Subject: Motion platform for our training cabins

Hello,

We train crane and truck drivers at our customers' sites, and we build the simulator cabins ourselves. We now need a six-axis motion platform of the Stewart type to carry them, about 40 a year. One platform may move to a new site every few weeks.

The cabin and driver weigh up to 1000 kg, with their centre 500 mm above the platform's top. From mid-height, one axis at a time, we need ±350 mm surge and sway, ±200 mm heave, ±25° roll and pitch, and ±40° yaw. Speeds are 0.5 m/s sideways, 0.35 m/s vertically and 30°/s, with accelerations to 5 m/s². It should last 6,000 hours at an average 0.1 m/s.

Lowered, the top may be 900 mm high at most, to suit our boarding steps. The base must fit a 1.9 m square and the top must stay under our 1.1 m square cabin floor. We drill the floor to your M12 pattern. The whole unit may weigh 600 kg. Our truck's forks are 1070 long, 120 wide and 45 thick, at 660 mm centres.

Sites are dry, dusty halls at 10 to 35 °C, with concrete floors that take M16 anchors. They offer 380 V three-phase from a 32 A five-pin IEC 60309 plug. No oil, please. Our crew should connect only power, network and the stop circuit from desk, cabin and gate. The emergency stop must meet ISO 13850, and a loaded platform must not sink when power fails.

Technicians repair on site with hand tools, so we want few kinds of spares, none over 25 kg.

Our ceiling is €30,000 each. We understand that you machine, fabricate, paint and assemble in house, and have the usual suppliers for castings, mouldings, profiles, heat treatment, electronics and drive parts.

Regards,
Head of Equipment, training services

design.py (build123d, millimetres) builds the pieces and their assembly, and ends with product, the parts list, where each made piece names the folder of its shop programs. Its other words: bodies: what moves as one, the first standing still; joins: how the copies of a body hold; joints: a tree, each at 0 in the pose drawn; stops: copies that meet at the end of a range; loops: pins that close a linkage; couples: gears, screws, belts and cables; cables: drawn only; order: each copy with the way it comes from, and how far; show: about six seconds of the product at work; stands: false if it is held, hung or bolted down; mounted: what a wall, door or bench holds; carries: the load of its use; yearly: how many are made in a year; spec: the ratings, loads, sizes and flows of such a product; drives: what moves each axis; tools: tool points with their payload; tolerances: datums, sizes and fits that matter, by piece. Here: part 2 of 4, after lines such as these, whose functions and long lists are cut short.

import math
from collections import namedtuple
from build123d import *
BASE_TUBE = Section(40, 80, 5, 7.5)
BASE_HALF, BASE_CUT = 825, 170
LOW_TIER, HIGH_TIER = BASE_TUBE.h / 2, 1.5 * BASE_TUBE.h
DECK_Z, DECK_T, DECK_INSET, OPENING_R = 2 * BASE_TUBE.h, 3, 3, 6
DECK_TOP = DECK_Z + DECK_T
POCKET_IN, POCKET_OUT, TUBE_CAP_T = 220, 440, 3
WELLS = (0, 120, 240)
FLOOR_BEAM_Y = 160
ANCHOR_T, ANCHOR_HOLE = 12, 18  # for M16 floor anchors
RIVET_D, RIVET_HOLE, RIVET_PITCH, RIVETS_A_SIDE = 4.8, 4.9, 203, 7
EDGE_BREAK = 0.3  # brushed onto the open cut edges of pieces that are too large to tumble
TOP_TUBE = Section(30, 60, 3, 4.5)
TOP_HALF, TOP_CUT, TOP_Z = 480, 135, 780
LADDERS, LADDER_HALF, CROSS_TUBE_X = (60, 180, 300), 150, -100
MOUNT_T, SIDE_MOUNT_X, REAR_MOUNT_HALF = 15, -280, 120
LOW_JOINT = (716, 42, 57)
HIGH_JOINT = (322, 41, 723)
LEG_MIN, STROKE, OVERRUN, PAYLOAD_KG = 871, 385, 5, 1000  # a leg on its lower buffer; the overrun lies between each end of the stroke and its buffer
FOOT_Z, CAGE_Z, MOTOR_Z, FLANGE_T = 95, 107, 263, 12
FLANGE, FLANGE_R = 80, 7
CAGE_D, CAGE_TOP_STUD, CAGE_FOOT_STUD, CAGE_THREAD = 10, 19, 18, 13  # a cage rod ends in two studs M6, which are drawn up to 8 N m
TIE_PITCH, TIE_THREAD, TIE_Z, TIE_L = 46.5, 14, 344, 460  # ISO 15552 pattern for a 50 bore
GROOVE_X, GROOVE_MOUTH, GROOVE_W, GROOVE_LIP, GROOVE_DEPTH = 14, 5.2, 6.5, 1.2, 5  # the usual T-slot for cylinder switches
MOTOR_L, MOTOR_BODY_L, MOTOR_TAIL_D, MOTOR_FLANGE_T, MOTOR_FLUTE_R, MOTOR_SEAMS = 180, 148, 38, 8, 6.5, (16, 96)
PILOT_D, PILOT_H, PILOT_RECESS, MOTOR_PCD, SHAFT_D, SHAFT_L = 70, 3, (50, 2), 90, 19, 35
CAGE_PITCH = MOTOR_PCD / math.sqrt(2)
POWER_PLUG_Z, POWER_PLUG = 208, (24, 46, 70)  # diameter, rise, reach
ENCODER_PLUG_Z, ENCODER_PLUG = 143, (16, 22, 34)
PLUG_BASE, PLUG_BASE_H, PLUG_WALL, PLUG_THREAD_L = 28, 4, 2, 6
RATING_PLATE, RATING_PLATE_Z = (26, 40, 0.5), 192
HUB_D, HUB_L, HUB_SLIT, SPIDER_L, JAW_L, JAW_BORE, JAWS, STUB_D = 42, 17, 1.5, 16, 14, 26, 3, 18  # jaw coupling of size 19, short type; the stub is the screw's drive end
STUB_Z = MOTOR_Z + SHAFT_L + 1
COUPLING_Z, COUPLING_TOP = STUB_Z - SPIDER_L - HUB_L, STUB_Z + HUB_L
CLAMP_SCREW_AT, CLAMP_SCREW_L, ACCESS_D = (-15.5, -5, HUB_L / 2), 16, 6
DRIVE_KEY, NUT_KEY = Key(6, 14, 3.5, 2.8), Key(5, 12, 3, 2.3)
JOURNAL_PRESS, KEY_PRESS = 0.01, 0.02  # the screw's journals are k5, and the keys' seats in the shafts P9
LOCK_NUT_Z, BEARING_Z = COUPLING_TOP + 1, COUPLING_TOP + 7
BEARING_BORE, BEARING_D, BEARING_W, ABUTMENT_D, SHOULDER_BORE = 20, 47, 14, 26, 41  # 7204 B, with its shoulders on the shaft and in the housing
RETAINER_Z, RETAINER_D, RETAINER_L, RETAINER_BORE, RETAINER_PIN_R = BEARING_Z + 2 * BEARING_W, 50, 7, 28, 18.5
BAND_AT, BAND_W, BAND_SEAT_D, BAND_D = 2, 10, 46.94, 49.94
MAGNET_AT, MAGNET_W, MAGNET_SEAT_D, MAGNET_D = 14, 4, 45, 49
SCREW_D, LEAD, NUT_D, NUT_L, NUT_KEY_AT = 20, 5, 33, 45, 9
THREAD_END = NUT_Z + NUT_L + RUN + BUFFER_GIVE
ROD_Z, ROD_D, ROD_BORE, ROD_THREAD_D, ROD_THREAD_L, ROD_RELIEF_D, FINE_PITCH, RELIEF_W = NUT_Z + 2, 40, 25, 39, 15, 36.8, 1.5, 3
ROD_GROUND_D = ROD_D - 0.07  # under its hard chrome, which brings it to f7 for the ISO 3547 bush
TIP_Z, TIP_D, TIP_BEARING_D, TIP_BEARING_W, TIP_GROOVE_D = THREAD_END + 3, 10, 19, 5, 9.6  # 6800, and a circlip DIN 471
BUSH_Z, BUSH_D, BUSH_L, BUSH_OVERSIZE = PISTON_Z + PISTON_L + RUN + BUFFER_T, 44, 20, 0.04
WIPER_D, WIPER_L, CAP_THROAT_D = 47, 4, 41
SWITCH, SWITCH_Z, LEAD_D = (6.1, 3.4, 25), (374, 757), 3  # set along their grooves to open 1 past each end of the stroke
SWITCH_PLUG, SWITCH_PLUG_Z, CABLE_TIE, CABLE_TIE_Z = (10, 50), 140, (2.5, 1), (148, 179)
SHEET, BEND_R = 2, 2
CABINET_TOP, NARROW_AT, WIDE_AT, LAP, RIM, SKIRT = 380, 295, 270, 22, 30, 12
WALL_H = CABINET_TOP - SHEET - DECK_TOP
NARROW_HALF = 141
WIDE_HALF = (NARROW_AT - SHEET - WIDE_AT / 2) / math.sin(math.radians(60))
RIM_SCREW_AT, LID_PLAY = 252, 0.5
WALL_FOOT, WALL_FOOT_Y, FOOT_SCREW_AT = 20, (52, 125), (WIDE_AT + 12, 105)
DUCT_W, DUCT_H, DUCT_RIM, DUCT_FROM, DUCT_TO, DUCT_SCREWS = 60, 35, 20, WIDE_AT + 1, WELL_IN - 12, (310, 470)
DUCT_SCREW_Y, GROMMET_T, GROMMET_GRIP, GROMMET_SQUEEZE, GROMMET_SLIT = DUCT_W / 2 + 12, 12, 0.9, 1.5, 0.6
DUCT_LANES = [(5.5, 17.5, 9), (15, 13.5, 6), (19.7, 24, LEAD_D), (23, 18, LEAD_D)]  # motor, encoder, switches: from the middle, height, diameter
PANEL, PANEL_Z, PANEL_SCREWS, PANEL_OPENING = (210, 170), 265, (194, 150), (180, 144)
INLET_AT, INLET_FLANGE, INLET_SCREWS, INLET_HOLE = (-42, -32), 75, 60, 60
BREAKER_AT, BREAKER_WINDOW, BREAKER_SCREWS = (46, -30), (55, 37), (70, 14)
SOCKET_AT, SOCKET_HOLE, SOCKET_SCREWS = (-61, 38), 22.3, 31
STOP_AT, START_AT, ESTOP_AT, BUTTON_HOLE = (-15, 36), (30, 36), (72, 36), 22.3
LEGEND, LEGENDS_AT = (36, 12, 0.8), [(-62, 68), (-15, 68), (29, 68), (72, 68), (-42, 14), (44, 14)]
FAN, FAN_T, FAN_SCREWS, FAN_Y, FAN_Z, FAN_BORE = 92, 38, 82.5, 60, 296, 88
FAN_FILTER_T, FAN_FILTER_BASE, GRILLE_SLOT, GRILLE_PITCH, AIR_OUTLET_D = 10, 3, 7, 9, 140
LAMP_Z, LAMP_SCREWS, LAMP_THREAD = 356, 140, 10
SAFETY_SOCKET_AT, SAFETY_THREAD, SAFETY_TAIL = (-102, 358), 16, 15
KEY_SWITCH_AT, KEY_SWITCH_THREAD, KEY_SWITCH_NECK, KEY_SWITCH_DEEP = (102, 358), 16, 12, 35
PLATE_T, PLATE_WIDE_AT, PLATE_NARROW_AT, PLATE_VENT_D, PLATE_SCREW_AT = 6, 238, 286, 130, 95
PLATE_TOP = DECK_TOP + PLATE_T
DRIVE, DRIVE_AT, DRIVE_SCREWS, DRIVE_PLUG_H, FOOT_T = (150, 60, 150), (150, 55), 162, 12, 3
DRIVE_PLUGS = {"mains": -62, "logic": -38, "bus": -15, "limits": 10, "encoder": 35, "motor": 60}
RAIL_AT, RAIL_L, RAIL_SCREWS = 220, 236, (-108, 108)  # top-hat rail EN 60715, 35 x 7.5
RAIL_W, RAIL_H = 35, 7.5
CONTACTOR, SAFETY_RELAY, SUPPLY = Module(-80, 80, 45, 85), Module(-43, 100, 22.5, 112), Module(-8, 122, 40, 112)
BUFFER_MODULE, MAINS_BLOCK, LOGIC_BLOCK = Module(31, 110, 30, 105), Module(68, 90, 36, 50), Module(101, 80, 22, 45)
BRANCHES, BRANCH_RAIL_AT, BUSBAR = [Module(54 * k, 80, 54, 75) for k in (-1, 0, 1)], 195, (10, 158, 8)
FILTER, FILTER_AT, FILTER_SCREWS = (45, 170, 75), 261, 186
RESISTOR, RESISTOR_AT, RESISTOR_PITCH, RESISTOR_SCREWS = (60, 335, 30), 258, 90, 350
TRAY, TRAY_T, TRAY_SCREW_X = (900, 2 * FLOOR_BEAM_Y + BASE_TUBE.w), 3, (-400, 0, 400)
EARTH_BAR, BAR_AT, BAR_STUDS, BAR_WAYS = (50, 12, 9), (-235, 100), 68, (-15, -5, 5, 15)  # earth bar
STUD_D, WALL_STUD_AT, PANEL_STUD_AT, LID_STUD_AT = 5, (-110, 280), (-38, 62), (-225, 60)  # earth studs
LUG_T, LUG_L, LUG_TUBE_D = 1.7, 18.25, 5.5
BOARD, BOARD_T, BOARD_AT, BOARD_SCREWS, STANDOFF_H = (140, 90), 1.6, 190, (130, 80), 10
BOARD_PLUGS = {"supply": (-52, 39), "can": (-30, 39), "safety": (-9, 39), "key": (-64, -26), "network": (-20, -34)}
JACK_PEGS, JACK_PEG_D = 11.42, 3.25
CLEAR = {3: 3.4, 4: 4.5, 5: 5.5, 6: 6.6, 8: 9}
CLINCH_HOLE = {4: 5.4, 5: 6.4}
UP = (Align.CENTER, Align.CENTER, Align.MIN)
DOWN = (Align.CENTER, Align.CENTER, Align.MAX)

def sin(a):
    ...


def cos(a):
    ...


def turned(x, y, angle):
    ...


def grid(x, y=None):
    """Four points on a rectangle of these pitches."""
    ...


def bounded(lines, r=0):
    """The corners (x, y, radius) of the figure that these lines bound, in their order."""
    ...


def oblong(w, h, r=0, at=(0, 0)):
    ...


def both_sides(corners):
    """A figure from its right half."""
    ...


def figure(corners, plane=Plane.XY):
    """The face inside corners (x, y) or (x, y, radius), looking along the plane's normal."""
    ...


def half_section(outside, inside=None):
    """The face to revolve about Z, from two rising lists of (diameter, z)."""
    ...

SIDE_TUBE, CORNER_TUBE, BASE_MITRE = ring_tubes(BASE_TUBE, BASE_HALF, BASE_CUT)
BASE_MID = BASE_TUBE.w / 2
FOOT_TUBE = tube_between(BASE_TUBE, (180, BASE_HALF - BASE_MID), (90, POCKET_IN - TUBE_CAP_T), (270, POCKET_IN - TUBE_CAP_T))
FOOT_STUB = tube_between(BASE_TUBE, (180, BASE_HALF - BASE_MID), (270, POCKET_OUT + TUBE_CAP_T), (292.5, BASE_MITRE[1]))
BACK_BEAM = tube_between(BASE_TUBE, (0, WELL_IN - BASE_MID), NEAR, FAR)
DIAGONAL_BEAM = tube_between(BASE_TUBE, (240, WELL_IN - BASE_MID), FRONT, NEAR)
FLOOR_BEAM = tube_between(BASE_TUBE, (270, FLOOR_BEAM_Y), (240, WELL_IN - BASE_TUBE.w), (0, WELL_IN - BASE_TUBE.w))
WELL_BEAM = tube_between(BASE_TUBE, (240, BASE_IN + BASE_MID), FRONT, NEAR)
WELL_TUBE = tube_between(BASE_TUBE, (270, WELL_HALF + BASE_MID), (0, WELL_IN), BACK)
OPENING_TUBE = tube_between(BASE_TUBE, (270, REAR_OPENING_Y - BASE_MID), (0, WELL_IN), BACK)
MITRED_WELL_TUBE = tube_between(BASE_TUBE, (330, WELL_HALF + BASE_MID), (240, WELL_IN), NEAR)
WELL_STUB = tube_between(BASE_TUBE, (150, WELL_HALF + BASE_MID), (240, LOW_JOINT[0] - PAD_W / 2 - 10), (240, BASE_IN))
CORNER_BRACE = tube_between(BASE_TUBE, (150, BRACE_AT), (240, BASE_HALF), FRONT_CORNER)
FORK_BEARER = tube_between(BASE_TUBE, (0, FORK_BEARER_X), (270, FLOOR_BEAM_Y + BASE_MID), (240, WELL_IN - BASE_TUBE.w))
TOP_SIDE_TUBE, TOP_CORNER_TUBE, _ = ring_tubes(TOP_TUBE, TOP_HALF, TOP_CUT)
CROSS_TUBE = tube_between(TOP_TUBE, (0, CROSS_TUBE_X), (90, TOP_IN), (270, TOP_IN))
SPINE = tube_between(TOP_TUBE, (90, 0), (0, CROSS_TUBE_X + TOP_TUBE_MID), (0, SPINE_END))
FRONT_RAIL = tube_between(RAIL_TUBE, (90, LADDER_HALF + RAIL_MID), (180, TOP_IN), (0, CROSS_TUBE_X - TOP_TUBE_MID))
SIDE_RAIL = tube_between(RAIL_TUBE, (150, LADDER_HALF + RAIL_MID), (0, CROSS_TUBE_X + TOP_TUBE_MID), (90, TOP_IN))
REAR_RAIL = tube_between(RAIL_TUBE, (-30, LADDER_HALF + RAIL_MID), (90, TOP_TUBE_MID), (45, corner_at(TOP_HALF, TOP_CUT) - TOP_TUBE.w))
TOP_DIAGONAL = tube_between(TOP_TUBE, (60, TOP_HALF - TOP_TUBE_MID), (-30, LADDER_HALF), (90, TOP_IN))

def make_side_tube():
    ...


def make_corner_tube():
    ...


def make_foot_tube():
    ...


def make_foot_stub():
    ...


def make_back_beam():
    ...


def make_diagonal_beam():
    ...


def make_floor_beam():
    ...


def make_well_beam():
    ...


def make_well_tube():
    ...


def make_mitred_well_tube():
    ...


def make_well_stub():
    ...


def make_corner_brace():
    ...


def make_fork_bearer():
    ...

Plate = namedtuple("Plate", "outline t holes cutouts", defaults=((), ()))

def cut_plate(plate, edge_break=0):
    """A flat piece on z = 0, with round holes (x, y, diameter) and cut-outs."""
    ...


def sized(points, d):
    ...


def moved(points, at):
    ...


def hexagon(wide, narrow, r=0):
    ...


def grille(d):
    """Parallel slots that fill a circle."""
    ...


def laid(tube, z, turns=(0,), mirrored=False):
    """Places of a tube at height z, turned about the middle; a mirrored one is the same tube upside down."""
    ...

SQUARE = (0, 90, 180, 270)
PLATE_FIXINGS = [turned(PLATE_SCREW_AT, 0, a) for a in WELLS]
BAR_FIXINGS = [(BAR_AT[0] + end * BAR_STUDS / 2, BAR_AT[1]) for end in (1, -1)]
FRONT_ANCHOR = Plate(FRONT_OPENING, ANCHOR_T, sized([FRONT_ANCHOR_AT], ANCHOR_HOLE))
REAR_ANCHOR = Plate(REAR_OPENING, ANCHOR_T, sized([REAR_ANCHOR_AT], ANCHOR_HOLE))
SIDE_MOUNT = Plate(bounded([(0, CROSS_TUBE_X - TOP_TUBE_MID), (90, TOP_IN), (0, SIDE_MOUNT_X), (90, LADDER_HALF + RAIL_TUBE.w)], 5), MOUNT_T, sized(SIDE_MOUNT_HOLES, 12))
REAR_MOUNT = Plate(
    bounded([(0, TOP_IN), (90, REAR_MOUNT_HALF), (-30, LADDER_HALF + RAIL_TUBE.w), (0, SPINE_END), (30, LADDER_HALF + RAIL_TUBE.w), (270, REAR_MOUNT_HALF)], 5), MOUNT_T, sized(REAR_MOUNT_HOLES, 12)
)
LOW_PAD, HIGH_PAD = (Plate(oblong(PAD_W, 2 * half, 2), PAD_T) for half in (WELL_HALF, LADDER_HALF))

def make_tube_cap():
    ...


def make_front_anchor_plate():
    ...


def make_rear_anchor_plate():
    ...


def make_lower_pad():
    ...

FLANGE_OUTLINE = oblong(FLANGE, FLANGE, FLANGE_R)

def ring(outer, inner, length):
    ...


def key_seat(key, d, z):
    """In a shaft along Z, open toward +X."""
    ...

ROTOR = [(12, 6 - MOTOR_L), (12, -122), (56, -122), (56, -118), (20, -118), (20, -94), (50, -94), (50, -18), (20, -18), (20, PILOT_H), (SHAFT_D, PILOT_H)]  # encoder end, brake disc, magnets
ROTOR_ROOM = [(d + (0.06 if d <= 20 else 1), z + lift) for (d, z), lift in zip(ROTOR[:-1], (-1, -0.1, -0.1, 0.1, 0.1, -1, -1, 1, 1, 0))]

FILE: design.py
MOTOR_FLUTE = oblong(FLANGE / 2, FLANGE / 2, MOTOR_FLUTE_R, (CAGE_PITCH / 2 - MOTOR_FLUTE_R + FLANGE / 4,) * 2)
SHAFT_KEY_Z, STUB_KEY_Z = COUPLING_Z + HUB_L / 2, STUB_Z + HUB_L / 2


def make_servo_motor():
    """The case hangs below its flange face; the round cap at its tail holds the encoder."""
    with BuildPart() as case:
        extrude(figure(FLANGE_OUTLINE), amount=-MOTOR_BODY_L)
        extrude([figure(MOTOR_FLUTE, Plane.XY.offset(-MOTOR_FLANGE_T).rotated((0, 0, a))) for a in SQUARE], amount=-MOTOR_BODY_L, mode=Mode.SUBTRACT)
        with BuildSketch(*[Plane.XY.offset(-z) for z in MOTOR_SEAMS]):  # end shield and brake housing
            Rectangle(2 * FLANGE, 2 * FLANGE)
            Rectangle(FLANGE - 2, FLANGE - 2, mode=Mode.SUBTRACT)
        extrude(amount=1, mode=Mode.SUBTRACT)
        revolve(half_section([(MOTOR_TAIL_D - 4, -MOTOR_L), (MOTOR_TAIL_D, 2 - MOTOR_L), (MOTOR_TAIL_D, -MOTOR_BODY_L)]), Axis.Z)
        Cylinder(PILOT_D / 2 - 0.01, PILOT_H, align=UP)
        with Locations((0, 0, PILOT_H)):
            Hole(PILOT_RECESS[0] / 2, PILOT_RECESS[1])
        revolve(half_section(ROTOR_ROOM), Axis.Z, mode=Mode.SUBTRACT)
        with Locations(*grid(CAGE_PITCH)):
            Hole(CLEAR[6] / 2)
    return case.part


def make_motor_rotor():
    with BuildPart() as rotor:
        revolve(half_section([*ROTOR, (SHAFT_D, SHAFT_L - 0.5), (SHAFT_D - 1, SHAFT_L)]), Axis.Z)
        add(key_seat(DRIVE_KEY, SHAFT_D, SHAFT_KEY_Z - MOTOR_Z), mode=Mode.SUBTRACT)
    return rotor.part


def motor_socket(d):
    """A square base, held to the motor by four small screws."""
    with BuildPart() as socket:
        extrude(figure(oblong(PLUG_BASE, PLUG_BASE, 3)), amount=PLUG_BASE_H)
        with Locations((0, 0, PLUG_BASE_H)):
            Cylinder(d / 2 - PLUG_WALL, PLUG_THREAD_L, align=UP)
            with Locations(*grid(PLUG_BASE - 6)):
                Cylinder(2.2, 1.6, align=UP)
    return socket.part


def make_power_socket():
    return motor_socket(POWER_PLUG[0])


def make_encoder_socket():
    return motor_socket(ENCODER_PLUG[0])


def label(size):
    return cut_plate(Plate(oblong(*size[:2], 1.5), size[2]))


def make_rating_plate():
    return label(RATING_PLATE)


def elbow_plug(d, rise, reach):
    """Stands on z = 0 and leads its cable off toward -Y."""
    bend = 0.7 * d
    with BuildPart() as plug:
        with BuildLine(Plane.YZ):
            FilletPolyline((0, 0), (0, rise), (-reach + 0.6 * d, rise), radius=bend)
        with BuildSketch():
            Circle(0.42 * d)
        sweep()
        Cylinder(d / 2, rise - bend - 1, align=UP)  # coupling ring
        Cylinder(d / 2 - PLUG_WALL, PLUG_THREAD_L + 1, align=UP, mode=Mode.SUBTRACT)
        with Locations(Location((0, -reach, rise), (-90, 0, 0))):
            Cylinder(d / 2, 0.7 * d, align=UP)  # cable clamp
    return plug.part


def make_power_plug():
    return elbow_plug(*POWER_PLUG)


def make_encoder_plug():
    return elbow_plug(*ENCODER_PLUG)


def sector(outer, inner, z, length):
    """One jaw of the coupling or one leg of its spider, about +X."""
    angle = 90 / JAWS
    return Solid.revolve(half_section([(outer, z), (outer, z + length)], [(inner, z), (inner, z + length)]), angle, Axis.Z).rotate(Axis.Z, -angle / 2)


def coupling_hub(bore):
    """Jaws up, keyway toward +X, slit toward -X."""
    x, y, z = CLAMP_SCREW_AT
    with BuildPart() as hub:
        add(ring(HUB_D, bore, HUB_L))
        with PolarLocations(0, JAWS):
            add(sector(HUB_D, JAW_BORE, HUB_L, JAW_L))
        Box(HUB_D, HUB_SLIT, HUB_L, align=(Align.MAX, Align.CENTER, Align.MIN), mode=Mode.SUBTRACT)
        Box(bore / 2 + DRIVE_KEY.rise, DRIVE_KEY.w + 0.02, HUB_L, align=(Align.MIN, Align.CENTER, Align.MIN), mode=Mode.SUBTRACT)
        with Locations(Plane.XZ), Locations((x, z)):
            Hole(2.5)
            Cylinder(CLEAR[5] / 2, HUB_D, align=UP, mode=Mode.SUBTRACT)
            with Locations((0, 0, -y)):
                Cylinder(4.6, HUB_D, align=UP, mode=Mode.SUBTRACT)
    return hub.part


def make_motor_hub():
    return coupling_hub(SHAFT_D)


def make_screw_hub():
    return coupling_hub(STUB_D)


def make_coupling_spider():
    """Its legs lie between the jaws of the two hubs, and the motor's shaft ends in its bore."""
    gap = SPIDER_L - JAW_L
    with BuildPart() as spider:
        add(ring(JAW_BORE - 1, SHAFT_D + 1, SPIDER_L - gap / 2))
        with PolarLocations(0, 2 * JAWS, start_angle=90 / JAWS):
            add(sector(HUB_D - 1, JAW_BORE - 2, gap, SPIDER_L - 2 * gap))
    return spider.part


TIP_CLIP_Z, SHOULDER_TOP = TIP_Z + TIP_BEARING_W + 0.05, RETAINER_Z + 6
JOURNAL_D, TIP_JOURNAL_D = BEARING_BORE + JOURNAL_PRESS, TIP_D + JOURNAL_PRESS
BALL_SCREW = [
    (STUB_D - 1, STUB_Z), (STUB_D, STUB_Z + 0.5), (STUB_D, COUPLING_TOP), (BEARING_BORE - 1, COUPLING_TOP), (BEARING_BORE, COUPLING_TOP + 0.5), (BEARING_BORE, BEARING_Z - 1),
    (18.5, BEARING_Z - 1), (18.5, BEARING_Z + 1), (BEARING_BORE - 1, BEARING_Z + 1), (JOURNAL_D, BEARING_Z + 1.5),  # the lock nut's thread runs out under the first bearing
    (JOURNAL_D, RETAINER_Z), (ABUTMENT_D, RETAINER_Z), (ABUTMENT_D, SHOULDER_TOP), (SCREW_D, SHOULDER_TOP), (SCREW_D, THREAD_END), (12.5, THREAD_END), (12.5, TIP_Z), (TIP_JOURNAL_D, TIP_Z),
    (TIP_JOURNAL_D, TIP_CLIP_Z), (TIP_GROOVE_D, TIP_CLIP_Z), (TIP_GROOVE_D, TIP_CLIP_Z + 1.1), (TIP_D, TIP_CLIP_Z + 1.1), (TIP_D, TIP_CLIP_Z + 2), (TIP_D - 1, TIP_CLIP_Z + 2.5),
]


def make_ball_screw():
    """Heights as in the leg; the ball thread is drawn at its major diameter."""
    with BuildPart() as screw:
        revolve(half_section(BALL_SCREW), Axis.Z)
        add(key_seat(DRIVE_KEY, STUB_D, STUB_KEY_Z).rotate(Axis.Z, 180), mode=Mode.SUBTRACT)
    return screw.part


def make_ball_nut():
    with BuildPart() as nut:
        Cylinder(NUT_D / 2 - 0.01, NUT_L, align=UP)
        chamfer(nut.edges().filter_by(GeomType.CIRCLE), 0.4)
        add(key_seat(NUT_KEY, NUT_D, NUT_KEY_AT), mode=Mode.SUBTRACT)
        Hole(SCREW_D / 2 + 0.03)
    return nut.part


def outer_ring(bore, outside, width):
    pitch, ball = (bore + outside) / 2, 0.29 * (outside - bore)
    with BuildPart() as outer:
        revolve(half_section([(outside - 0.6, 0), (outside, 0.3), (outside, width - 0.3), (outside - 0.6, width)], [(pitch + 0.6 * ball, 0), (pitch + 0.6 * ball, width)]), Axis.Z)
        with Locations((0, 0, width / 2)):
            Torus(pitch / 2, ball / 2 + 0.03, mode=Mode.SUBTRACT)
    return outer.part


def inner_ring(bore, outside, width):
    """With its row of balls."""
    pitch, ball = (bore + outside) / 2, 0.29 * (outside - bore)
    with BuildPart() as inner:
        add(ring(pitch - 0.6 * ball, bore, width))
        with Locations((0, 0, width / 2)):
            Torus(pitch / 2, ball / 2)
    return inner.part


def make_bearing_outer_ring():
    return outer_ring(BEARING_BORE, BEARING_D, BEARING_W)


def make_bearing_inner_ring():
    return inner_ring(BEARING_BORE, BEARING_D, BEARING_W)


def make_tip_outer_ring():
    return outer_ring(TIP_D, TIP_BEARING_D, TIP_BEARING_W)


def make_tip_inner_ring():
    return inner_ring(TIP_D, TIP_BEARING_D, TIP_BEARING_W)


def make_lock_nut():
    with BuildPart() as nut:
        revolve(half_section([(32, 0), (32, BEARING_Z - LOCK_NUT_Z - 1), (ABUTMENT_D, BEARING_Z - LOCK_NUT_Z)]), Axis.Z)
        Hole(BEARING_BORE / 2)
        with PolarLocations(16, 4):
            Box(4, 4, 20, mode=Mode.SUBTRACT)
    return nut.part


def split_ring(outer, inner, length):
    with BuildPart() as piece:
        add(ring(outer, inner, length))
        Box(outer, 2, 2 * length, align=(Align.MIN, Align.CENTER, Align.CENTER), mode=Mode.SUBTRACT)
    return piece.part


def make_wear_ring():
    return split_ring(BAND_D, BAND_SEAT_D, BAND_W - 0.3)


def make_piston_magnet():
    return split_ring(MAGNET_D, MAGNET_SEAT_D, MAGNET_W - 0.1)


def make_rod_bush():
    return ring(BUSH_D + BUSH_OVERSIZE, ROD_D + 0.06, BUSH_L)


def make_rod_wiper():
    with BuildPart() as wiper:
        revolve(half_section([(WIPER_D + 0.08, 0), (WIPER_D + 0.08, WIPER_L), (ROD_D + 3, WIPER_L), (ROD_D + 1.4, WIPER_L + 2)], [(ROD_D + 2, 0), (ROD_D + 2, 3), (ROD_GROUND_D, WIPER_L + 1.5), (ROD_GROUND_D, WIPER_L + 2)]), Axis.Z)
    return wiper.part


def make_limit_switch():
    """Lies along Z on the floor of a groove; its back shows in the groove's mouth at -Y."""
    with BuildPart() as switch:
        Box(*SWITCH, align=(Align.CENTER, Align.MAX, Align.MIN))
        Box(GROOVE_MOUTH - 0.4, GROOVE_DEPTH, SWITCH[2], align=(Align.CENTER, Align.MAX, Align.MIN))
    return switch.part


def make_switch_plug():
    """The plug on a switch's lead, screwed into the socket of its cable."""
    d, length = SWITCH_PLUG
    half = [(0.6 * d, 0), (d, 6), (d, 17), (d - 1, 17), (d - 1, 19), (d, 19)]
    with BuildPart() as plug:
        revolve(half_section(half + [(size, length - z) for size, z in reversed(half)]), Axis.Z)
    return plug.part


PLUGS_AT = [(side * SWITCH_PLUG[0] / 2, -math.sqrt((CAGE_D + SWITCH_PLUG[0]) ** 2 - SWITCH_PLUG[0] ** 2) / 2) for side in (1, -1)]  # from the cage rod that they lie on


def make_cable_tie():
    """Drawn tight round a cage rod and the plugs of both switches."""
    (width, t), (x, y), rod, plug = CABLE_TIE, PLUGS_AT[0], CAGE_D / 2, SWITCH_PLUG[0] / 2
    slant = math.degrees(math.atan2(y, x) + math.acos((rod - plug) / (rod + plug)))
    with BuildPart() as tie:
        for grown, mode in ((t, Mode.ADD), (0, Mode.SUBTRACT)):
            corners = bounded([(slant, rod + grown), (180 - slant, rod + grown), (270, plug - y + grown)])
            extrude(figure([(*corner[:2], r + grown) for corner, r in zip(corners, (rod, plug, plug))]), amount=width, mode=mode)
        with Locations((0, PLUGS_AT[0][1] - SWITCH_PLUG[0] / 2 - t / 2, width / 2)):  # ratchet head
            Box(4, 3.5, 4.5, align=(Align.CENTER, Align.MAX, Align.CENTER))
    return tie.part


def make_breather():
    """M6, with a disc of sintered bronze in its head."""
    with BuildPart() as breather:
        revolve(half_section([(4.8, -5.5), (6, -4.9), (6, 0), (7, 0), (7, 4.5)], [(3.5, -5.5), (3.5, 3), (0, 3), (0, 4.5)]), Axis.Z)
        with BuildSketch():
            RegularPolygon(4, 6, major_radius=False, rotation=30)
            Circle(3, mode=Mode.SUBTRACT)
        extrude(amount=4)
    return breather.part


# ================================================================ cabinet
OUT_R = BEND_R + SHEET
WIDE_FLAT = WIDE_HALF - OUT_R * sin(30) / cos(30)
DUCT_NOTCH = (DUCT_W - 2 * SHEET, DUCT_H - SHEET)


def make_duct_wall():
    """Outer face on x = 0, facing +X; laps at both sides take the narrow walls, and two feet stand on the deck."""
    tip = (-LAP * sin(60), WIDE_HALF + LAP * cos(60))
    plan = [tip, (0, WIDE_HALF, OUT_R)], [(-SHEET, WIDE_HALF - SHEET * sin(30) / cos(30), BEND_R), (tip[0] - SHEET * cos(60), tip[1] - SHEET * sin(60))]
    other_side = lambda corners: [(c[0], -c[1], *c[2:]) for c in reversed(corners)]
    upright = [(0, OUT_R), (0, WALL_H, OUT_R), (-RIM, WALL_H), (-RIM, WALL_H - SHEET), (-SHEET, WALL_H - SHEET, BEND_R), (-SHEET, OUT_R)]
    foot = [(-SHEET, OUT_R), (-SHEET, 0, OUT_R), (WALL_FOOT, 0), (WALL_FOOT, SHEET), (0, SHEET, BEND_R), (0, OUT_R)]
    with BuildPart() as wall:
        extrude(figure(upright, Plane.XZ), amount=WIDE_FLAT, both=True)
        extrude(figure(plan[0] + other_side(plan[0]) + other_side(plan[1]) + plan[1], Plane.XY.offset(OUT_R)), amount=WALL_H - 2 * OUT_R)
        extrude([figure(foot, Plane.XZ.offset(side * sum(WALL_FOOT_Y) / 2)) for side in (1, -1)], amount=(WALL_FOOT_Y[1] - WALL_FOOT_Y[0]) / 2, both=True)
        extrude(figure(oblong(DUCT_NOTCH[0], 2 * DUCT_NOTCH[1], 3), Plane.YZ), amount=-SHEET, mode=Mode.SUBTRACT)
        with Locations(*[(FOOT_SCREW_AT[0] - WIDE_AT, side * FOOT_SCREW_AT[1], 0) for side in (1, -1)]):
            Hole(CLEAR[5] / 2, SHEET)
        with Locations((RIM_SCREW_AT - WIDE_AT, 0, WALL_H)):
            Hole(CLINCH_HOLE[5] / 2, SHEET)
    return wall.part


def on_wall(z):
    """A height above the floor, from the middle of a narrow wall."""
    return z - DECK_TOP - WALL_H / 2


NARROW_WALL = oblong(2 * NARROW_HALF, WALL_H - BEND_R, 1, (0, -BEND_R / 2))  # stops under the bend of the lid
FANS = [(side * FAN_Y, on_wall(FAN_Z)) for side in (1, -1)]
FAN_FIXINGS = [p for at in FANS for p in moved(grid(FAN_SCREWS), at)]
LAMP_FIXINGS = [(side * LAMP_SCREWS / 2, on_wall(LAMP_Z)) for side in (1, -1)]
PANEL_FIXINGS = moved(grid(*PANEL_SCREWS), (0, on_wall(PANEL_Z)))
INLET_FIXINGS, BREAKER_FIXINGS = moved(grid(INLET_SCREWS), INLET_AT), moved(grid(*BREAKER_SCREWS), BREAKER_AT)
SOCKET_FIXINGS = moved([(SOCKET_SCREWS / 2, 0), (-SOCKET_SCREWS / 2, 0)], SOCKET_AT)
SIDE_WALL = Plate(NARROW_WALL, SHEET)
WALL_STUD = (WALL_STUD_AT[0], on_wall(WALL_STUD_AT[1]))
FRONT_WALL = Plate(NARROW_WALL, SHEET, sized(PANEL_FIXINGS, CLINCH_HOLE[4]) + sized([WALL_STUD], STUD_D), [oblong(*PANEL_OPENING, 6, (0, on_wall(PANEL_Z)))])
SAFETY_SOCKET, KEY_SWITCH = ((x, on_wall(z)) for x, z in (SAFETY_SOCKET_AT, KEY_SWITCH_AT))
FAN_WALL = Plate(NARROW_WALL, SHEET, sized(FAN_FIXINGS + LAMP_FIXINGS, CLEAR[4]) + sized(FANS, FAN_BORE) + sized([SAFETY_SOCKET], SAFETY_THREAD + 0.2) + sized([KEY_SWITCH], KEY_SWITCH_THREAD + 0.2))
CONTROL_PANEL = Plate(
    oblong(*PANEL, 4),
    SHEET,
    sized(grid(*PANEL_SCREWS), CLEAR[4]) + sized([INLET_AT], INLET_HOLE) + sized(INLET_FIXINGS, CLINCH_HOLE[4]) + sized(BREAKER_FIXINGS + SOCKET_FIXINGS, CLEAR[3])
    + sized([SOCKET_AT], SOCKET_HOLE) + sized([STOP_AT, START_AT, ESTOP_AT], BUTTON_HOLE) + sized([PANEL_STUD_AT], STUD_D),
    [oblong(*BREAKER_WINDOW, 1, BREAKER_AT)],
)
DRIVE_FIXINGS = [turned(DRIVE_AT[0] + end * DRIVE_SCREWS / 2, side * DRIVE_AT[1], a) for a in WELLS for side in (1, -1) for end in (1, -1)]
RAIL_FIXINGS = [turned(x, y, a) for x, a in ((RAIL_AT, 300), (BRANCH_RAIL_AT, 60)) for y in RAIL_SCREWS]
FILTER_FIXINGS = [turned(FILTER_AT, side * FILTER_SCREWS / 2, 60) for side in (1, -1)]
BOARD_FIXINGS = [turned(BOARD_AT + y, x, 180) for x, y in grid(*BOARD_SCREWS)]
MOUNTING_PLATE = Plate(
    hexagon(PLATE_WIDE_AT, PLATE_NARROW_AT, 10),
    PLATE_T,
    sized([(0, 0)], PLATE_VENT_D) + sized(PLATE_FIXINGS + BAR_FIXINGS, CLEAR[5]) + sized(DRIVE_FIXINGS + RAIL_FIXINGS + FILTER_FIXINGS, 4) + sized(BOARD_FIXINGS, 3),
)
RESISTORS_AT = [(end * RESISTOR_AT, row * RESISTOR_PITCH) for end, row in ((1, 1), (1, 0), (-1, 0), (-1, 1), (1, -1), (-1, -1))]  # in the order of the drives
RESISTOR_FIXINGS = [(x + end * RESISTOR_SCREWS / 2, y) for x, y in RESISTORS_AT for end in (1, -1)]
TRAY_FIXINGS = [(x, side * FLOOR_BEAM_Y) for x in TRAY_SCREW_X for side in (1, -1)]
RESISTOR_TRAY = Plate(oblong(*TRAY, 8), TRAY_T, sized(TRAY_FIXINGS, CLEAR[5]) + sized(RESISTOR_FIXINGS, CLINCH_HOLE[4]))  # closes the air's way between the floor beams


def make_side_wall():
    return cut_plate(SIDE_WALL)


def make_front_wall():
    return cut_plate(FRONT_WALL)


def make_fan_wall():
    return cut_plate(FAN_WALL)


def make_control_panel():
    return cut_plate(CONTROL_PANEL)


def make_mounting_plate():
    return cut_plate(MOUNTING_PLATE)


def make_resistor_tray():
    return cut_plate(RESISTOR_TRAY, EDGE_BREAK)


LID_WIDE, LID_NARROW = WIDE_AT + LID_PLAY - BEND_R, NARROW_AT + LID_PLAY - BEND_R
LID_FLAT = hexagon(LID_WIDE, LID_NARROW)
LID_FIXINGS = [turned(RIM_SCREW_AT, 0, a) for a in WELLS]


def make_lid():
    """Underside on z = 0, with a skirt on each of its six sides."""
    skirt = [(0, 0), (BEND_R, 0, BEND_R), (BEND_R, SHEET - SKIRT), (OUT_R, SHEET - SKIRT), (OUT_R, SHEET, OUT_R), (0, SHEET)]
    with BuildPart() as lid:
        extrude(figure(LID_FLAT), amount=SHEET)
        for start, end in zip(LID_FLAT, LID_FLAT[1:] + LID_FLAT[:1]):
            along = Vector(*start[:2]) - Vector(*end[:2])
            extrude(figure(skirt, Plane(end[:2], x_dir=Vector(0, 0, 1).cross(along), z_dir=along)), amount=along.length)
        with Locations(*LID_FIXINGS):
            Hole(CLEAR[5] / 2)
        with Locations(LID_STUD_AT):
            Hole(STUD_D / 2)
    return lid.part


def make_cable_duct():
    outer, inner = (both_sides(side) for side in (
        [(DUCT_W / 2 + DUCT_RIM, SHEET), (DUCT_W / 2, SHEET, BEND_R), (DUCT_W / 2, DUCT_H, OUT_R)],
        [(DUCT_W / 2 + DUCT_RIM, 0), (DUCT_W / 2 - SHEET, 0, OUT_R), (DUCT_W / 2 - SHEET, DUCT_H - SHEET, BEND_R)],
    ))
    with BuildPart() as duct:
        extrude(figure(outer + inner[::-1], Plane.YZ), amount=DUCT_TO - DUCT_FROM)
        with Locations(*[(x - DUCT_FROM, side * DUCT_SCREW_Y) for x in DUCT_SCREWS for side in (1, -1)]):
            Hole(CLEAR[5] / 2)
    return duct.part


def slit(lane):
    """From the grommet's lower edge into the hole of one cable."""
    t, z, _ = lane
    return [(t - GROMMET_SLIT / 2, 0), (t - GROMMET_SLIT / 2, z), (t + GROMMET_SLIT / 2, z), (t + GROMMET_SLIT / 2, 0)]


GROMMET_HALF, GROMMET_H = DUCT_W / 2 - SHEET, DUCT_H - SHEET + GROMMET_SQUEEZE
DUCT_GROMMET = Plate(  # finished cables are laid in through its slits, and the duct squeezes it onto them
    both_sides([*[corner for lane in DUCT_LANES for corner in slit(lane)], (GROMMET_HALF, 0), (GROMMET_HALF, GROMMET_H, OUT_R)]),
    GROMMET_T,
    [(side * t, z, round(GROMMET_GRIP * d, 1)) for t, z, d in DUCT_LANES for side in (1, -1)],
)


def make_duct_grommet():
    return cut_plate(DUCT_GROMMET)


CONTROL_BOARD = Plate(oblong(*BOARD, 3), BOARD_T, sized(grid(*BOARD_SCREWS), 3.2) + sized(moved([(JACK_PEGS / 2, 0), (-JACK_PEGS / 2, 0)], BOARD_PLUGS["network"]), JACK_PEG_D))


def make_control_board():
    return cut_plate(CONTROL_BOARD)


# ---------------------------------------------------------------- bought parts of the cabinet
def make_servo_drive():
    """Lies on its heat sink, plugs up."""
    length, width, height = DRIVE
    with BuildPart() as drive:
        Box(*DRIVE, align=UP)
        Box(DRIVE_SCREWS + 12, width, FOOT_T, align=UP)
        with Locations((0, 0, 8)), GridLocations(0, 10, 1, 5):  # channels between the fins
            Box(length, 6, 40, align=UP, mode=Mode.SUBTRACT)
        with Locations(*[(x, 0, height) for x in DRIVE_PLUGS.values()]):
            Box(14, 40, DRIVE_PLUG_H, align=UP)
        with GridLocations(DRIVE_SCREWS, 0, 2, 1):
            Hole(CLEAR[4] / 2)
    return drive.part


def make_din_rail():
    with BuildPart() as rail:
        side = [(RAIL_W / 2, RAIL_H), (12.5, RAIL_H), (12.5, 1)], [(RAIL_W / 2, RAIL_H - 1), (13.5, RAIL_H - 1), (13.5, 0)]
        extrude(figure(both_sides(side[0]) + both_sides(side[1])[::-1], Plane.XZ), amount=RAIL_L / 2, both=True)
        with Locations(*[(0, y) for y in RAIL_SCREWS]):
            Hole(CLEAR[4] / 2)
    return rail.part


SHOULDER = 22


def rail_module(module, poles):
    """Clips over the rail's flanges; a row of terminals on each shoulder."""
    _, length, width, height = module
    with BuildPart() as case:
        extrude(figure(both_sides([(length / 2, 4), (length / 2, height - 12), (length / 2 - SHOULDER, height - 12), (length / 2 - SHOULDER, height, 2)]), Plane.XZ), amount=width / 2, both=True)
        extrude(figure(both_sides([(RAIL_W / 2 - 0.6, 0), (RAIL_W / 2 - 0.6, RAIL_H - 1), (RAIL_W / 2, RAIL_H - 1), (RAIL_W / 2, RAIL_H)]), Plane.XZ), amount=width, both=True, mode=Mode.SUBTRACT)
        with Locations((0, 0, height - 12)), GridLocations(length - 10, width / poles, 2, poles):
            Hole(2, 3)
    return case.part


def make_contactor():
    return rail_module(CONTACTOR, 4)


def make_safety_relay():
    return rail_module(SAFETY_RELAY, 4)


def make_power_supply():
    return rail_module(SUPPLY, 4)


def make_buffer_module():
    return rail_module(BUFFER_MODULE, 4)


def make_mains_terminals():
    return rail_module(MAINS_BLOCK, 5)


def make_logic_terminals():
    return rail_module(LOGIC_BLOCK, 4)


def make_branch_breaker():
    return rail_module(BRANCHES[0], 3)


def make_busbar():
    """Its nine pins stand in the terminals of the three branch breakers."""
    with BuildPart() as bar:
        Box(*BUSBAR, align=UP)
        with GridLocations(0, BRANCHES[0].width / 3, 1, 9):
            Cylinder(2, 3, align=DOWN)
    return bar.part

def footed(size, screws):
    with BuildPart() as case:
        Box(*size, align=UP)
        chamfer(case.edges().filter_by(Axis.Y).group_by(Axis.Z)[-1], 3)
        Box(size[0], screws + 12, FOOT_T, align=UP)
        with GridLocations(0, screws, 1, 2):
            Hole(CLEAR[4] / 2)
    return case.part


def make_mains_filter():
    return footed(FILTER, FILTER_SCREWS)


def make_braking_resistor():
    return footed(RESISTOR, RESISTOR_SCREWS)


def make_fan():
    """Frame, struts and motor; it blows toward -Z."""
    with BuildPart() as frame:
        with BuildSketch():
            RectangleRounded(FAN, FAN, 4)
            Circle(FAN_BORE / 2, mode=Mode.SUBTRACT)
        extrude(amount=FAN_T)
        with PolarLocations(0, 2, angular_range=180):
            Box(FAN - 2, 4, 3, align=UP)
        Cylinder(18, 3, align=UP)
        with Locations(*grid(FAN_SCREWS)):
            Hole(4.3 / 2)
    return frame.part


def make_fan_impeller():
    with BuildPart() as impeller:
        with Locations((0, 0, FAN_T / 2 + 1.5)), PolarLocations(29, 7):
            Box(25, 26, 1.2, rotation=(50, 0, 0))
        with Locations((0, 0, 3)):
            Cylinder(18, FAN_T - 4, align=UP)
    return impeller.part


def make_fan_filter():
    """A guard with a snap-on cover; the mat between them is left out"""
    with BuildPart() as guard:
        add(cut_plate(Plate(oblong(FAN, FAN, 4), FAN_FILTER_T, sized(grid(FAN_SCREWS), CLEAR[4]), grille(FAN_BORE))))
        with Locations(*[(x, y, FAN_FILTER_T) for x, y in grid(FAN_SCREWS)]):
            Hole(4.1, FAN_FILTER_T - FAN_FILTER_BASE)
    return guard.part


def make_safety_socket():
    """M12, A-coded, IEC 61076-2-101; the wall's outer face is z = 0."""
    with BuildPart() as socket:
        revolve(half_section([(SAFETY_THREAD, -SAFETY_TAIL), (SAFETY_THREAD, 0), (20, 0), (20, 3.6), (19.2, 4)], [(0, -SAFETY_TAIL), (0, 3.5), (8.4, 3.5), (8.4, -5), (12, -5), (12, 4)]), Axis.Z)
        with Locations((0, 0, 3.5)):
            Hole(0.5, 8)
            with PolarLocations(2.75, 7):
                Hole(0.5, 8)
    return socket.part


def panel_nut(d):
    with BuildPart() as nut:
        with BuildSketch():
            RegularPolygon(d / 2 + 1.5, 6, major_radius=False)
            Circle(d / 2, mode=Mode.SUBTRACT)
        extrude(amount=3)
    return nut.part


def make_key_switch():
    """For a 16 hole, with its key drawn; the wall's outer face is z = 0."""
    d, neck, deep = KEY_SWITCH_THREAD, KEY_SWITCH_NECK, KEY_SWITCH_DEEP
    with BuildPart() as switch:
        revolve(half_section([(d - 1.5, -deep), (d - 1.5, -neck), (d, -neck), (d, 0), (d + 2, 0), (d + 2, 3), (d, 4), (11, 4), (11, 5)]), Axis.Z)
        with Locations((0, 0, 5)):  # keyhole
            Box(1.6, 6.5, 15, align=DOWN, mode=Mode.SUBTRACT)
    return switch.part


def make_service_lamp():
    with BuildPart() as lamp:
        extrude(figure(both_sides([(9, 0), (9, 14, 7)]), Plane.YZ), amount=LAMP_SCREWS / 2 + 10, both=True)
        with GridLocations(LAMP_SCREWS, 0, 2, 1):
            Hole(2, LAMP_THREAD)
    return lamp.part


# panel devices: the panel's face is z = 0, the operator is at +Z
INLET_DEEP, INLET_FLANGE_T, INLET_NECK, INLET_NECK_D, INLET_THREAD, INLET_THREAD_L = 30, 6, 20, 70, 58, 8
SHROUD_D, SHROUD_BORE, SHROUD_L, SHROUD_FLOOR, PIN_CIRCLE = 63.4, 55.6, 52, 6, 30.3  # IEC 60309-2, 32 A, five poles
LIVE_PIN, EARTH_PIN = (6, 43), (8, 45)


def make_inlet_flange():
    with BuildPart() as flange:
        extrude(figure(oblong(INLET_FLANGE, INLET_FLANGE, 6)), amount=INLET_FLANGE_T)
        Cylinder(INLET_NECK_D / 2, INLET_NECK, align=UP)
        Cylinder(INLET_HOLE / 2 - 1, INLET_DEEP, align=DOWN)
        with Locations((0, 0, INLET_NECK)):
            Hole(INLET_THREAD / 2, INLET_THREAD_L + 2)
        with Locations(*grid(INLET_SCREWS)):
            Hole(CLEAR[4] / 2)
    return flange.part


def make_inlet_shroud():
    """Three phases and neutral; the thicker earth pin stands at six o'clock, over the keying nose."""
    with BuildPart() as shroud:
        revolve(half_section(
            [(SHROUD_D + 4, 0), (SHROUD_D + 4, 5), (SHROUD_D, 7), (SHROUD_D, SHROUD_L)], [(0, 0), (0, SHROUD_FLOOR), (SHROUD_BORE, SHROUD_FLOOR), (SHROUD_BORE, SHROUD_L)]
        ), Axis.Z)
        Cylinder(INLET_THREAD / 2, INLET_THREAD_L, align=DOWN)
        for k, (d, length) in enumerate([EARTH_PIN] + [LIVE_PIN] * 4):
            with Locations((*turned(PIN_CIRCLE / 2, 0, 270 + 72 * k), SHROUD_FLOOR)):
                Cylinder(d / 2, length, align=UP)
        with Locations((0, -SHROUD_D / 2, 0)):
            Cylinder(3.8, SHROUD_L, align=UP)
    return shroud.part


def make_legend_plate():
    return label(LEGEND)


BREAKER_DEEP = 55


def make_main_breaker():
    with BuildPart() as breaker:
        Box(BREAKER_WINDOW[0] - 1, BREAKER_WINDOW[1] - 1, 10)
        with Locations((0, 0, -SHEET)):
            Box(BREAKER_WINDOW[0] - 1, 72, BREAKER_DEEP, align=DOWN)
            Box(BREAKER_SCREWS[0] + 8, BREAKER_SCREWS[1] + 10, 6, align=DOWN)
        with Locations((0, 4, 5)):  # toggle
            Box(48, 7, 8, align=UP)
        with Locations(*grid(*BREAKER_SCREWS)):
            Hole(1.5)
    return breaker.part


SOCKET_DEEP = 30


def make_network_socket():
    with BuildPart() as socket:
        extrude(figure([(25, 0, 4), (0, 19, 12), (-25, 0, 4), (0, -19, 12)]), amount=3)
        Cylinder(12, 8, align=UP)
        Cylinder(SOCKET_HOLE / 2 - 0.3, SOCKET_DEEP, align=DOWN)
        with Locations((0, 0, 8)):  # RJ45 mouth
            Box(12, 9, 16, align=DOWN, mode=Mode.SUBTRACT)
        with GridLocations(SOCKET_SCREWS, 0, 2, 1):
            Hole(CLEAR[3] / 2)
    return socket.part


BUTTON_THREAD, BUTTON_NECK, BUTTON_COLLAR, BUTTON_DEEP = 22, 13, 11, 47


def make_button_barrel():
    with BuildPart() as barrel:
        revolve(half_section([(BUTTON_THREAD, -BUTTON_NECK), (BUTTON_THREAD, 0), (29.5, 0), (29.5, BUTTON_COLLAR - 2), (26, BUTTON_COLLAR)], [(0, -BUTTON_NECK), (0, 5), (22.5, 5), (22.5, BUTTON_COLLAR)]), Axis.Z)
    return barrel.part


def make_button_cap():
    with BuildPart() as cap:
        revolve(half_section([(22.5, 5), (22.5, BUTTON_COLLAR + 1), (21, BUTTON_COLLAR + 2)]), Axis.Z)
    return cap.part


def make_mushroom_head():
    with BuildPart() as head:
        revolve(figure([(0, 5), (11.25, 5), (11.25, 18), (17, 18, 1.5), (17, 32, 8), (0, 32)], Plane.XZ), Axis.Z)
    return head.part


def make_button_contacts():
    """The fixing ring with its two contact blocks."""
    with BuildPart() as contacts:
        with Locations((0, 0, -SHEET)):
            Cylinder(14.5, 12, align=DOWN)
        with Locations((0, 0, -BUTTON_NECK - 1)):
            Box(29, 29, 6, align=DOWN)
            with GridLocations(10, 0, 2, 1):
                Box(9.7, 38, BUTTON_DEEP - BUTTON_NECK - 1, align=DOWN)
        Hole(BUTTON_THREAD / 2, BUTTON_NECK + 0.5)
    return contacts.part


# ---------------------------------------------------------------- fasteners
def screw(d, length, head, key):
    """head: (diameter, z) from the bearing face up."""
    with BuildPart() as piece:
        revolve(half_section([(d - 1.2, -length), (d, 0.6 - length), (d, 0), *head]), Axis.Z)
        with BuildSketch(Plane.XY.offset(head[-1][1])):
            RegularPolygon(key / 2, 6, major_radius=False)
        extrude(amount=-0.55 * head[-1][1], mode=Mode.SUBTRACT)
    return piece.part


def cap_screw(d, length):
    across, key = {4: (7, 3), 5: (8.5, 4), 6: (10, 5), 8: (13, 6)}[d]
    return screw(d, length, [(across, 0), (across, 0.9 * d), (across - 0.2 * d, d)], key)


def button_screw(d, length):
    across, key = 1.9 * d, {3: 2, 4: 2.5, 5: 3}[d]
    return screw(d, length, [(across, 0), (across, 0.08 * d), (0.9 * across, 0.22 * d), (0.68 * across, 0.44 * d), (0.42 * across, 0.55 * d)], key)


def set_screw(d, length):
    with BuildPart() as piece:
        revolve(half_section([(d - 0.9, -length), (d, 0.5 - length), (d, 0)]), Axis.Z)
        with BuildSketch():
            RegularPolygon(d / 4, 6, major_radius=False)
        extrude(amount=-d / 2, mode=Mode.SUBTRACT)
    return piece.part


def nylon_nut(d):
    flats, metal, height = {3: (5.5, 2.4, 4), 4: (7, 3.2, 5), 5: (8, 4.7, 6.2), 6: (10, 5.2, 7)}[d]
    with BuildPart() as nut:
        with BuildSketch():
            RegularPolygon(flats / 2, 6, major_radius=False)
        extrude(amount=metal)
        revolve(half_section([(flats, 0), (1.16 * flats, flats / 16), (1.16 * flats, metal - flats / 16), (flats, metal)]), Axis.Z, mode=Mode.INTERSECT)
        revolve(half_section([(0.94 * flats, metal), (0.8 * flats, height)]), Axis.Z)
        Hole(d / 2)
    return nut.part


def make_dome_nut():
    """DIN 1587, M6."""
    with BuildPart() as nut:
        with BuildSketch():
            RegularPolygon(5, 6, major_radius=False)
        extrude(amount=4.8)
        revolve(half_section([(10, 0), (11.6, 0.5), (11.6, 4.3), (10, 4.8)]), Axis.Z, mode=Mode.INTERSECT)
        revolve(figure([(0, 4.8), (4.75, 4.8), (4.75, 12, 4.7), (0, 12)], Plane.XZ), Axis.Z)
        Cylinder(3, 8, align=UP, mode=Mode.SUBTRACT)
    return nut.part


def make_tie_rod():
    with BuildPart() as rod:
        Cylinder(3, TIE_L, align=DOWN)
        chamfer(rod.edges().filter_by(GeomType.CIRCLE), 0.6)
    return rod.part


def clinch_nut(d):
    with BuildPart() as nut:
        revolve(half_section([(CLINCH_HOLE[d], -0.9), (CLINCH_HOLE[d], 0), ({4: 7.9, 5: 8.7}[d], 0), ({4: 7.9, 5: 8.7}[d], 2)]), Axis.Z)
        Hole(d / 2)
    return nut.part


RIVET_GRIP, MANDREL_D = DECK_T + BASE_TUBE.wall, 2.95


def make_deck_rivet():
    """As set, with the broken mandrel in it."""
    with BuildPart() as rivet:
        revolve(half_section([(5.2, -RIVET_GRIP - 4), (7, -RIVET_GRIP - 1.6), (RIVET_D, -RIVET_GRIP), (RIVET_D, 0), (9.5, 0), (9.5, 0.5), (7, 1.3), (3, 1.6)]), Axis.Z)
        with Locations((0, 0, 1.6)):
            Hole(MANDREL_D / 2, 1)
    return rivet.part


def make_lid_screw():
    with BuildPart() as knob:
        revolve(half_section([(4, -10), (5, -9.5), (5, 0), (10, 0), (10, 7.5), (19, 7.5), (20, 8), (20, 11), (19, 11.5)]), Axis.Z)
        with Locations((0, 0, 9.5)), PolarLocations(10, 24):
            Box(0.8, 0.8, 4, rotation=(0, 0, 45), mode=Mode.SUBTRACT)
    return knob.part


def make_standoff():
    with BuildPart() as standoff:
        with BuildSketch():
            RegularPolygon(2.75, 6, major_radius=False, rotation=30)
        extrude(amount=STANDOFF_H)
        revolve(half_section([(2.4, -6), (3, -5.7), (3, -0.75), (2.35, -0.75), (2.35, 0)]), Axis.Z)
        with Locations((0, 0, STANDOFF_H)):
            Hole(1.5, 6)
    return standoff.part


def clinch_stud(length):
    """Its head is flush with the sheet's far face, z = 0."""
    with BuildPart() as stud:
        revolve(half_section([(STUD_D, 0), (STUD_D, length - 0.6), (STUD_D - 1.2, length)]), Axis.Z)
    return stud.part


def make_earth_terminal():
    with BuildPart() as terminal:
        Cylinder(4.75, LUG_T, align=UP)
        Box(12, 5, LUG_T, align=(Align.MIN, Align.CENTER, Align.MIN))
        with Locations(Location((LUG_L, 0, LUG_TUBE_D / 2 + 0.05), (0, 90, 0))):
            Cylinder(LUG_TUBE_D / 2, 8, align=DOWN)
        Hole(2.65)
    return terminal.part


def make_earth_bar():
    with BuildPart() as bar:
        Box(*EARTH_BAR, align=UP)
        Box(BAR_STUDS + 12, EARTH_BAR[1], FOOT_T, align=UP)
        with GridLocations(BAR_STUDS, 0, 2, 1):
            Hole(CLEAR[5] / 2)
        with Locations(*[(x, 0, EARTH_BAR[2]) for x in BAR_WAYS]):
            Hole(2.5, 1)
    return bar.part


# ================================================================ places
def frame(origin, y, z):
    return Plane(origin, x_dir=Vector(y).cross(Vector(z)), z_dir=z).location


X, Y, Z = Vector(1, 0, 0), Vector(0, 1, 0), Vector(0, 0, 1)
Leg = namedtuple("Leg", "well side low high way low_pivot low_pin high_pivot high_pin barrel rod")


def leg_at(well, side):
    """rod is the frame of the moving parts, in which they keep their drawn-in heights."""
    low = Vector(*turned(LOW_JOINT[0], side * LOW_JOINT[1], well), LOW_JOINT[2])
    high = Vector(*turned(HIGH_JOINT[0], -side * HIGH_JOINT[1], well + 60 * side), HIGH_JOINT[2])
    way = (high - low).normalized()
    low_pivot, high_pivot = Vector(*turned(0, 1, well)), Vector(*turned(side, 0, well + 60 * side))
    low_pin, high_pin = low_pivot.cross(way).normalized(), way.cross(high_pivot).normalized()
    high_pin = high_pin if high_pin.Z > 0 else -high_pin
    return Leg(well, side, low, high, way, low_pivot, low_pin, high_pivot, high_pin, frame(low, low_pin, way), frame(high - way * LEG_MIN, high_pin, way))


LEGS = [leg_at(well, side) for well in WELLS for side in (1, -1)]
OUT_NOW = (LEGS[0].high - LEGS[0].low).length - LEG_MIN
# centre, the pivot pin's outer end, the end of the cross pin with the set screw, the way to the pad
JOINTS = [(g.low, g.low_pivot * g.side, g.low_pin, -Z) for g in LEGS] + [(g.high, g.high_pivot * g.side, -g.high_pin, Z) for g in LEGS]
ENDS = (1, -1)
FLIP = Rot(180, 0, 0)


def on_barrels(*places):
    return [g.barrel * p for g in LEGS for p in places]


def on_rods(*places):
    return [g.rod * p for g in LEGS for p in places]


def at(z):
    return Pos(0, 0, z)


def spots(points, z=0):
    return [Pos(x, y, z) for x, y in points]


def around(angles, place=Location()):
    return [Rot(0, 0, a) * place for a in angles]


def narrow_wall(angle):
    """Origin in the middle of the inner face, Z outward, Y up."""
    return frame((*turned(NARROW_AT - SHEET, 0, angle), DECK_TOP + WALL_H / 2), Z, turned(1, 0, angle))


FRONT_FACE, FAN_FACE = narrow_wall(180), narrow_wall(60)
PANEL_FACE = FRONT_FACE * Pos(0, on_wall(PANEL_Z), 2 * SHEET)
BUTTONS = [PANEL_FACE * Pos(*p) for p in (STOP_AT, START_AT, ESTOP_AT)]
DRIVES = [Rot(0, 0, g.well) * Pos(DRIVE_AT[0], g.side * DRIVE_AT[1], PLATE_TOP) for g in LEGS]
RAIL_PLACE = Rot(0, 0, 300) * Pos(RAIL_AT, 0, PLATE_TOP)
BRANCH_RAIL_PLACE, FILTER_PLACE = (Rot(0, 0, 60) * Pos(x, 0, PLATE_TOP) for x in (BRANCH_RAIL_AT, FILTER_AT))
BUSBAR_PLACE = BRANCH_RAIL_PLACE * Pos(5 - BRANCHES[0].length / 2, 0, BRANCHES[0].height - 12)
TRAY_TOP = BASE_TUBE.h
TIED_RODS = [g.barrel * Pos(g.side * CAGE_PITCH / 2, -CAGE_PITCH / 2) * Rot(0, 0, 45 * g.side) for g in LEGS]
PLUG_FACE = FLANGE / 2 + PLUG_BASE_H
HUBS = [at(COUPLING_Z), at(COUPLING_TOP) * Rot(0, 180, 0)]
BLOCKS = [frame(centre, pivot, to_pad) for centre, pivot, _, to_pad in JOINTS]
BOARD_PLACE = Pos(-BOARD_AT, 0, PLATE_TOP + STANDOFF_H) * Rot(0, 0, -90)
STUDS = [  # wall, panel and lid, each turned the way its wire leaves
    place * FLIP * Rot(0, 0, angle) for place, angle in ((FRONT_FACE * Pos(*WALL_STUD, SHEET), 90), (PANEL_FACE * Pos(*PANEL_STUD_AT), 180), (Pos(*LID_STUD_AT, CABINET_TOP), -90))
]
TOP_MID = TOP_Z - TOP_TUBE.h / 2
TUBES = {
    "Side tube": (SIDE_TUBE, laid(SIDE_TUBE, LOW_TIER, (0, 90, 270)) + laid(SIDE_TUBE, HIGH_TIER, SQUARE)),
    "Corner tube": (CORNER_TUBE, laid(CORNER_TUBE, LOW_TIER, SQUARE) + laid(CORNER_TUBE, HIGH_TIER, SQUARE)),
    "Foot tube": (FOOT_TUBE, laid(FOOT_TUBE, LOW_TIER)),
    "Foot stub": (FOOT_STUB, laid(FOOT_STUB, LOW_TIER, mirrored=True)),
    "Back beam": (BACK_BEAM, laid(BACK_BEAM, HIGH_TIER)),
    "Diagonal beam": (DIAGONAL_BEAM, laid(DIAGONAL_BEAM, HIGH_TIER, mirrored=True)),
    "Floor beam": (FLOOR_BEAM, laid(FLOOR_BEAM, HIGH_TIER, mirrored=True)),
    "Well beam": (WELL_BEAM, laid(WELL_BEAM, LOW_TIER, mirrored=True) + laid(WELL_BEAM, HIGH_TIER, mirrored=True)),
    "Well tube": (WELL_TUBE, laid(WELL_TUBE, LOW_TIER, mirrored=True) + laid(WELL_TUBE, HIGH_TIER, (0, 240), True) + laid(OPENING_TUBE, HIGH_TIER, mirrored=True)),
    "Mitred well tube": (MITRED_WELL_TUBE, laid(MITRED_WELL_TUBE, LOW_TIER, mirrored=True) + laid(MITRED_WELL_TUBE, HIGH_TIER, mirrored=True)),
    "Well stub": (WELL_STUB, laid(WELL_STUB, LOW_TIER, mirrored=True)),
    "Corner brace": (CORNER_BRACE, laid(CORNER_BRACE, HIGH_TIER, mirrored=True)),
    "Fork bearer": (FORK_BEARER, laid(FORK_BEARER, HIGH_TIER, mirrored=True)),
    "Top side tube": (TOP_SIDE_TUBE, laid(TOP_SIDE_TUBE, TOP_MID, SQUARE)),
    "Top corner tube": (TOP_CORNER_TUBE, laid(TOP_CORNER_TUBE, TOP_MID, SQUARE)),
    "Cross tube": (CROSS_TUBE, laid(CROSS_TUBE, TOP_MID)),
    "Spine": (SPINE, laid(SPINE, TOP_MID)),
    "Front rail": (FRONT_RAIL, laid(FRONT_RAIL, TOP_MID, mirrored=True)),
    "Side rail": (SIDE_RAIL, laid(SIDE_RAIL, TOP_MID, mirrored=True)),
    "Rear rail": (REAR_RAIL, laid(REAR_RAIL, TOP_MID, mirrored=True)),
    "Top diagonal": (TOP_DIAGONAL, laid(TOP_DIAGONAL, TOP_MID, mirrored=True)),
}
TUBE_CAPS = [frame((BASE_MID - BASE_HALF, side * y, LOW_TIER), Z, (0, side * way, 0)) for y, way in ((POCKET_IN, -1), (POCKET_OUT, 1)) for side in ENDS]
LET_IN = {
    "Front anchor plate": (FRONT_ANCHOR, [at(0), at(ANCHOR_T) * FLIP]),
    "Rear anchor plate": (REAR_ANCHOR, [at(0), at(ANCHOR_T) * FLIP]),
    "Side payload plate": (SIDE_MOUNT, [at(TOP_Z - MOUNT_T), at(TOP_Z) * FLIP]),
    "Rear payload plate": (REAR_MOUNT, [at(TOP_Z - MOUNT_T)]),
    "Lower pad": (LOW_PAD, around(WELLS, Pos(LOW_JOINT[0], 0))),
    "Upper pad": (HIGH_PAD, around(LADDERS, Pos(HIGH_JOINT[0], 0, TOP_Z) * FLIP)),
}


def copies(shape, places):
    return [place * shape for place in places]


if __name__ == "__main__":
    assembly = Compound(children=[
        *copies(make_side_tube(), TUBES["Side tube"][1]),  # Side tube
        *copies(make_corner_tube(), TUBES["Corner tube"][1]),  # Corner tube
        *copies(make_foot_tube(), TUBES["Foot tube"][1]),  # Foot tube
        *copies(make_foot_stub(), TUBES["Foot stub"][1]),  # Foot stub
        *copies(make_back_beam(), TUBES["Back beam"][1]),  # Back beam
        *copies(make_diagonal_beam(), TUBES["Diagonal beam"][1]),  # Diagonal beam
        *copies(make_floor_beam(), TUBES["Floor beam"][1]),  # Floor beam
        *copies(make_well_beam(), TUBES["Well beam"][1]),  # Well beam
        *copies(make_well_tube(), TUBES["Well tube"][1]),  # Well tube
        *copies(make_mitred_well_tube(), TUBES["Mitred well tube"][1]),  # Mitred well tube
        *copies(make_well_stub(), TUBES["Well stub"][1]),  # Well stub
        *copies(make_corner_brace(), TUBES["Corner brace"][1]),  # Corner brace
        *copies(make_fork_bearer(), TUBES["Fork bearer"][1]),  # Fork bearer
        *copies(make_tube_cap(), TUBE_CAPS),  # Tube cap
        *copies(make_front_anchor_plate(), LET_IN["Front anchor plate"][1]),  # Front anchor plate
        *copies(make_rear_anchor_plate(), LET_IN["Rear anchor plate"][1]),  # Rear anchor plate
        *copies(make_lower_pad(), LET_IN["Lower pad"][1]),  # Lower pad
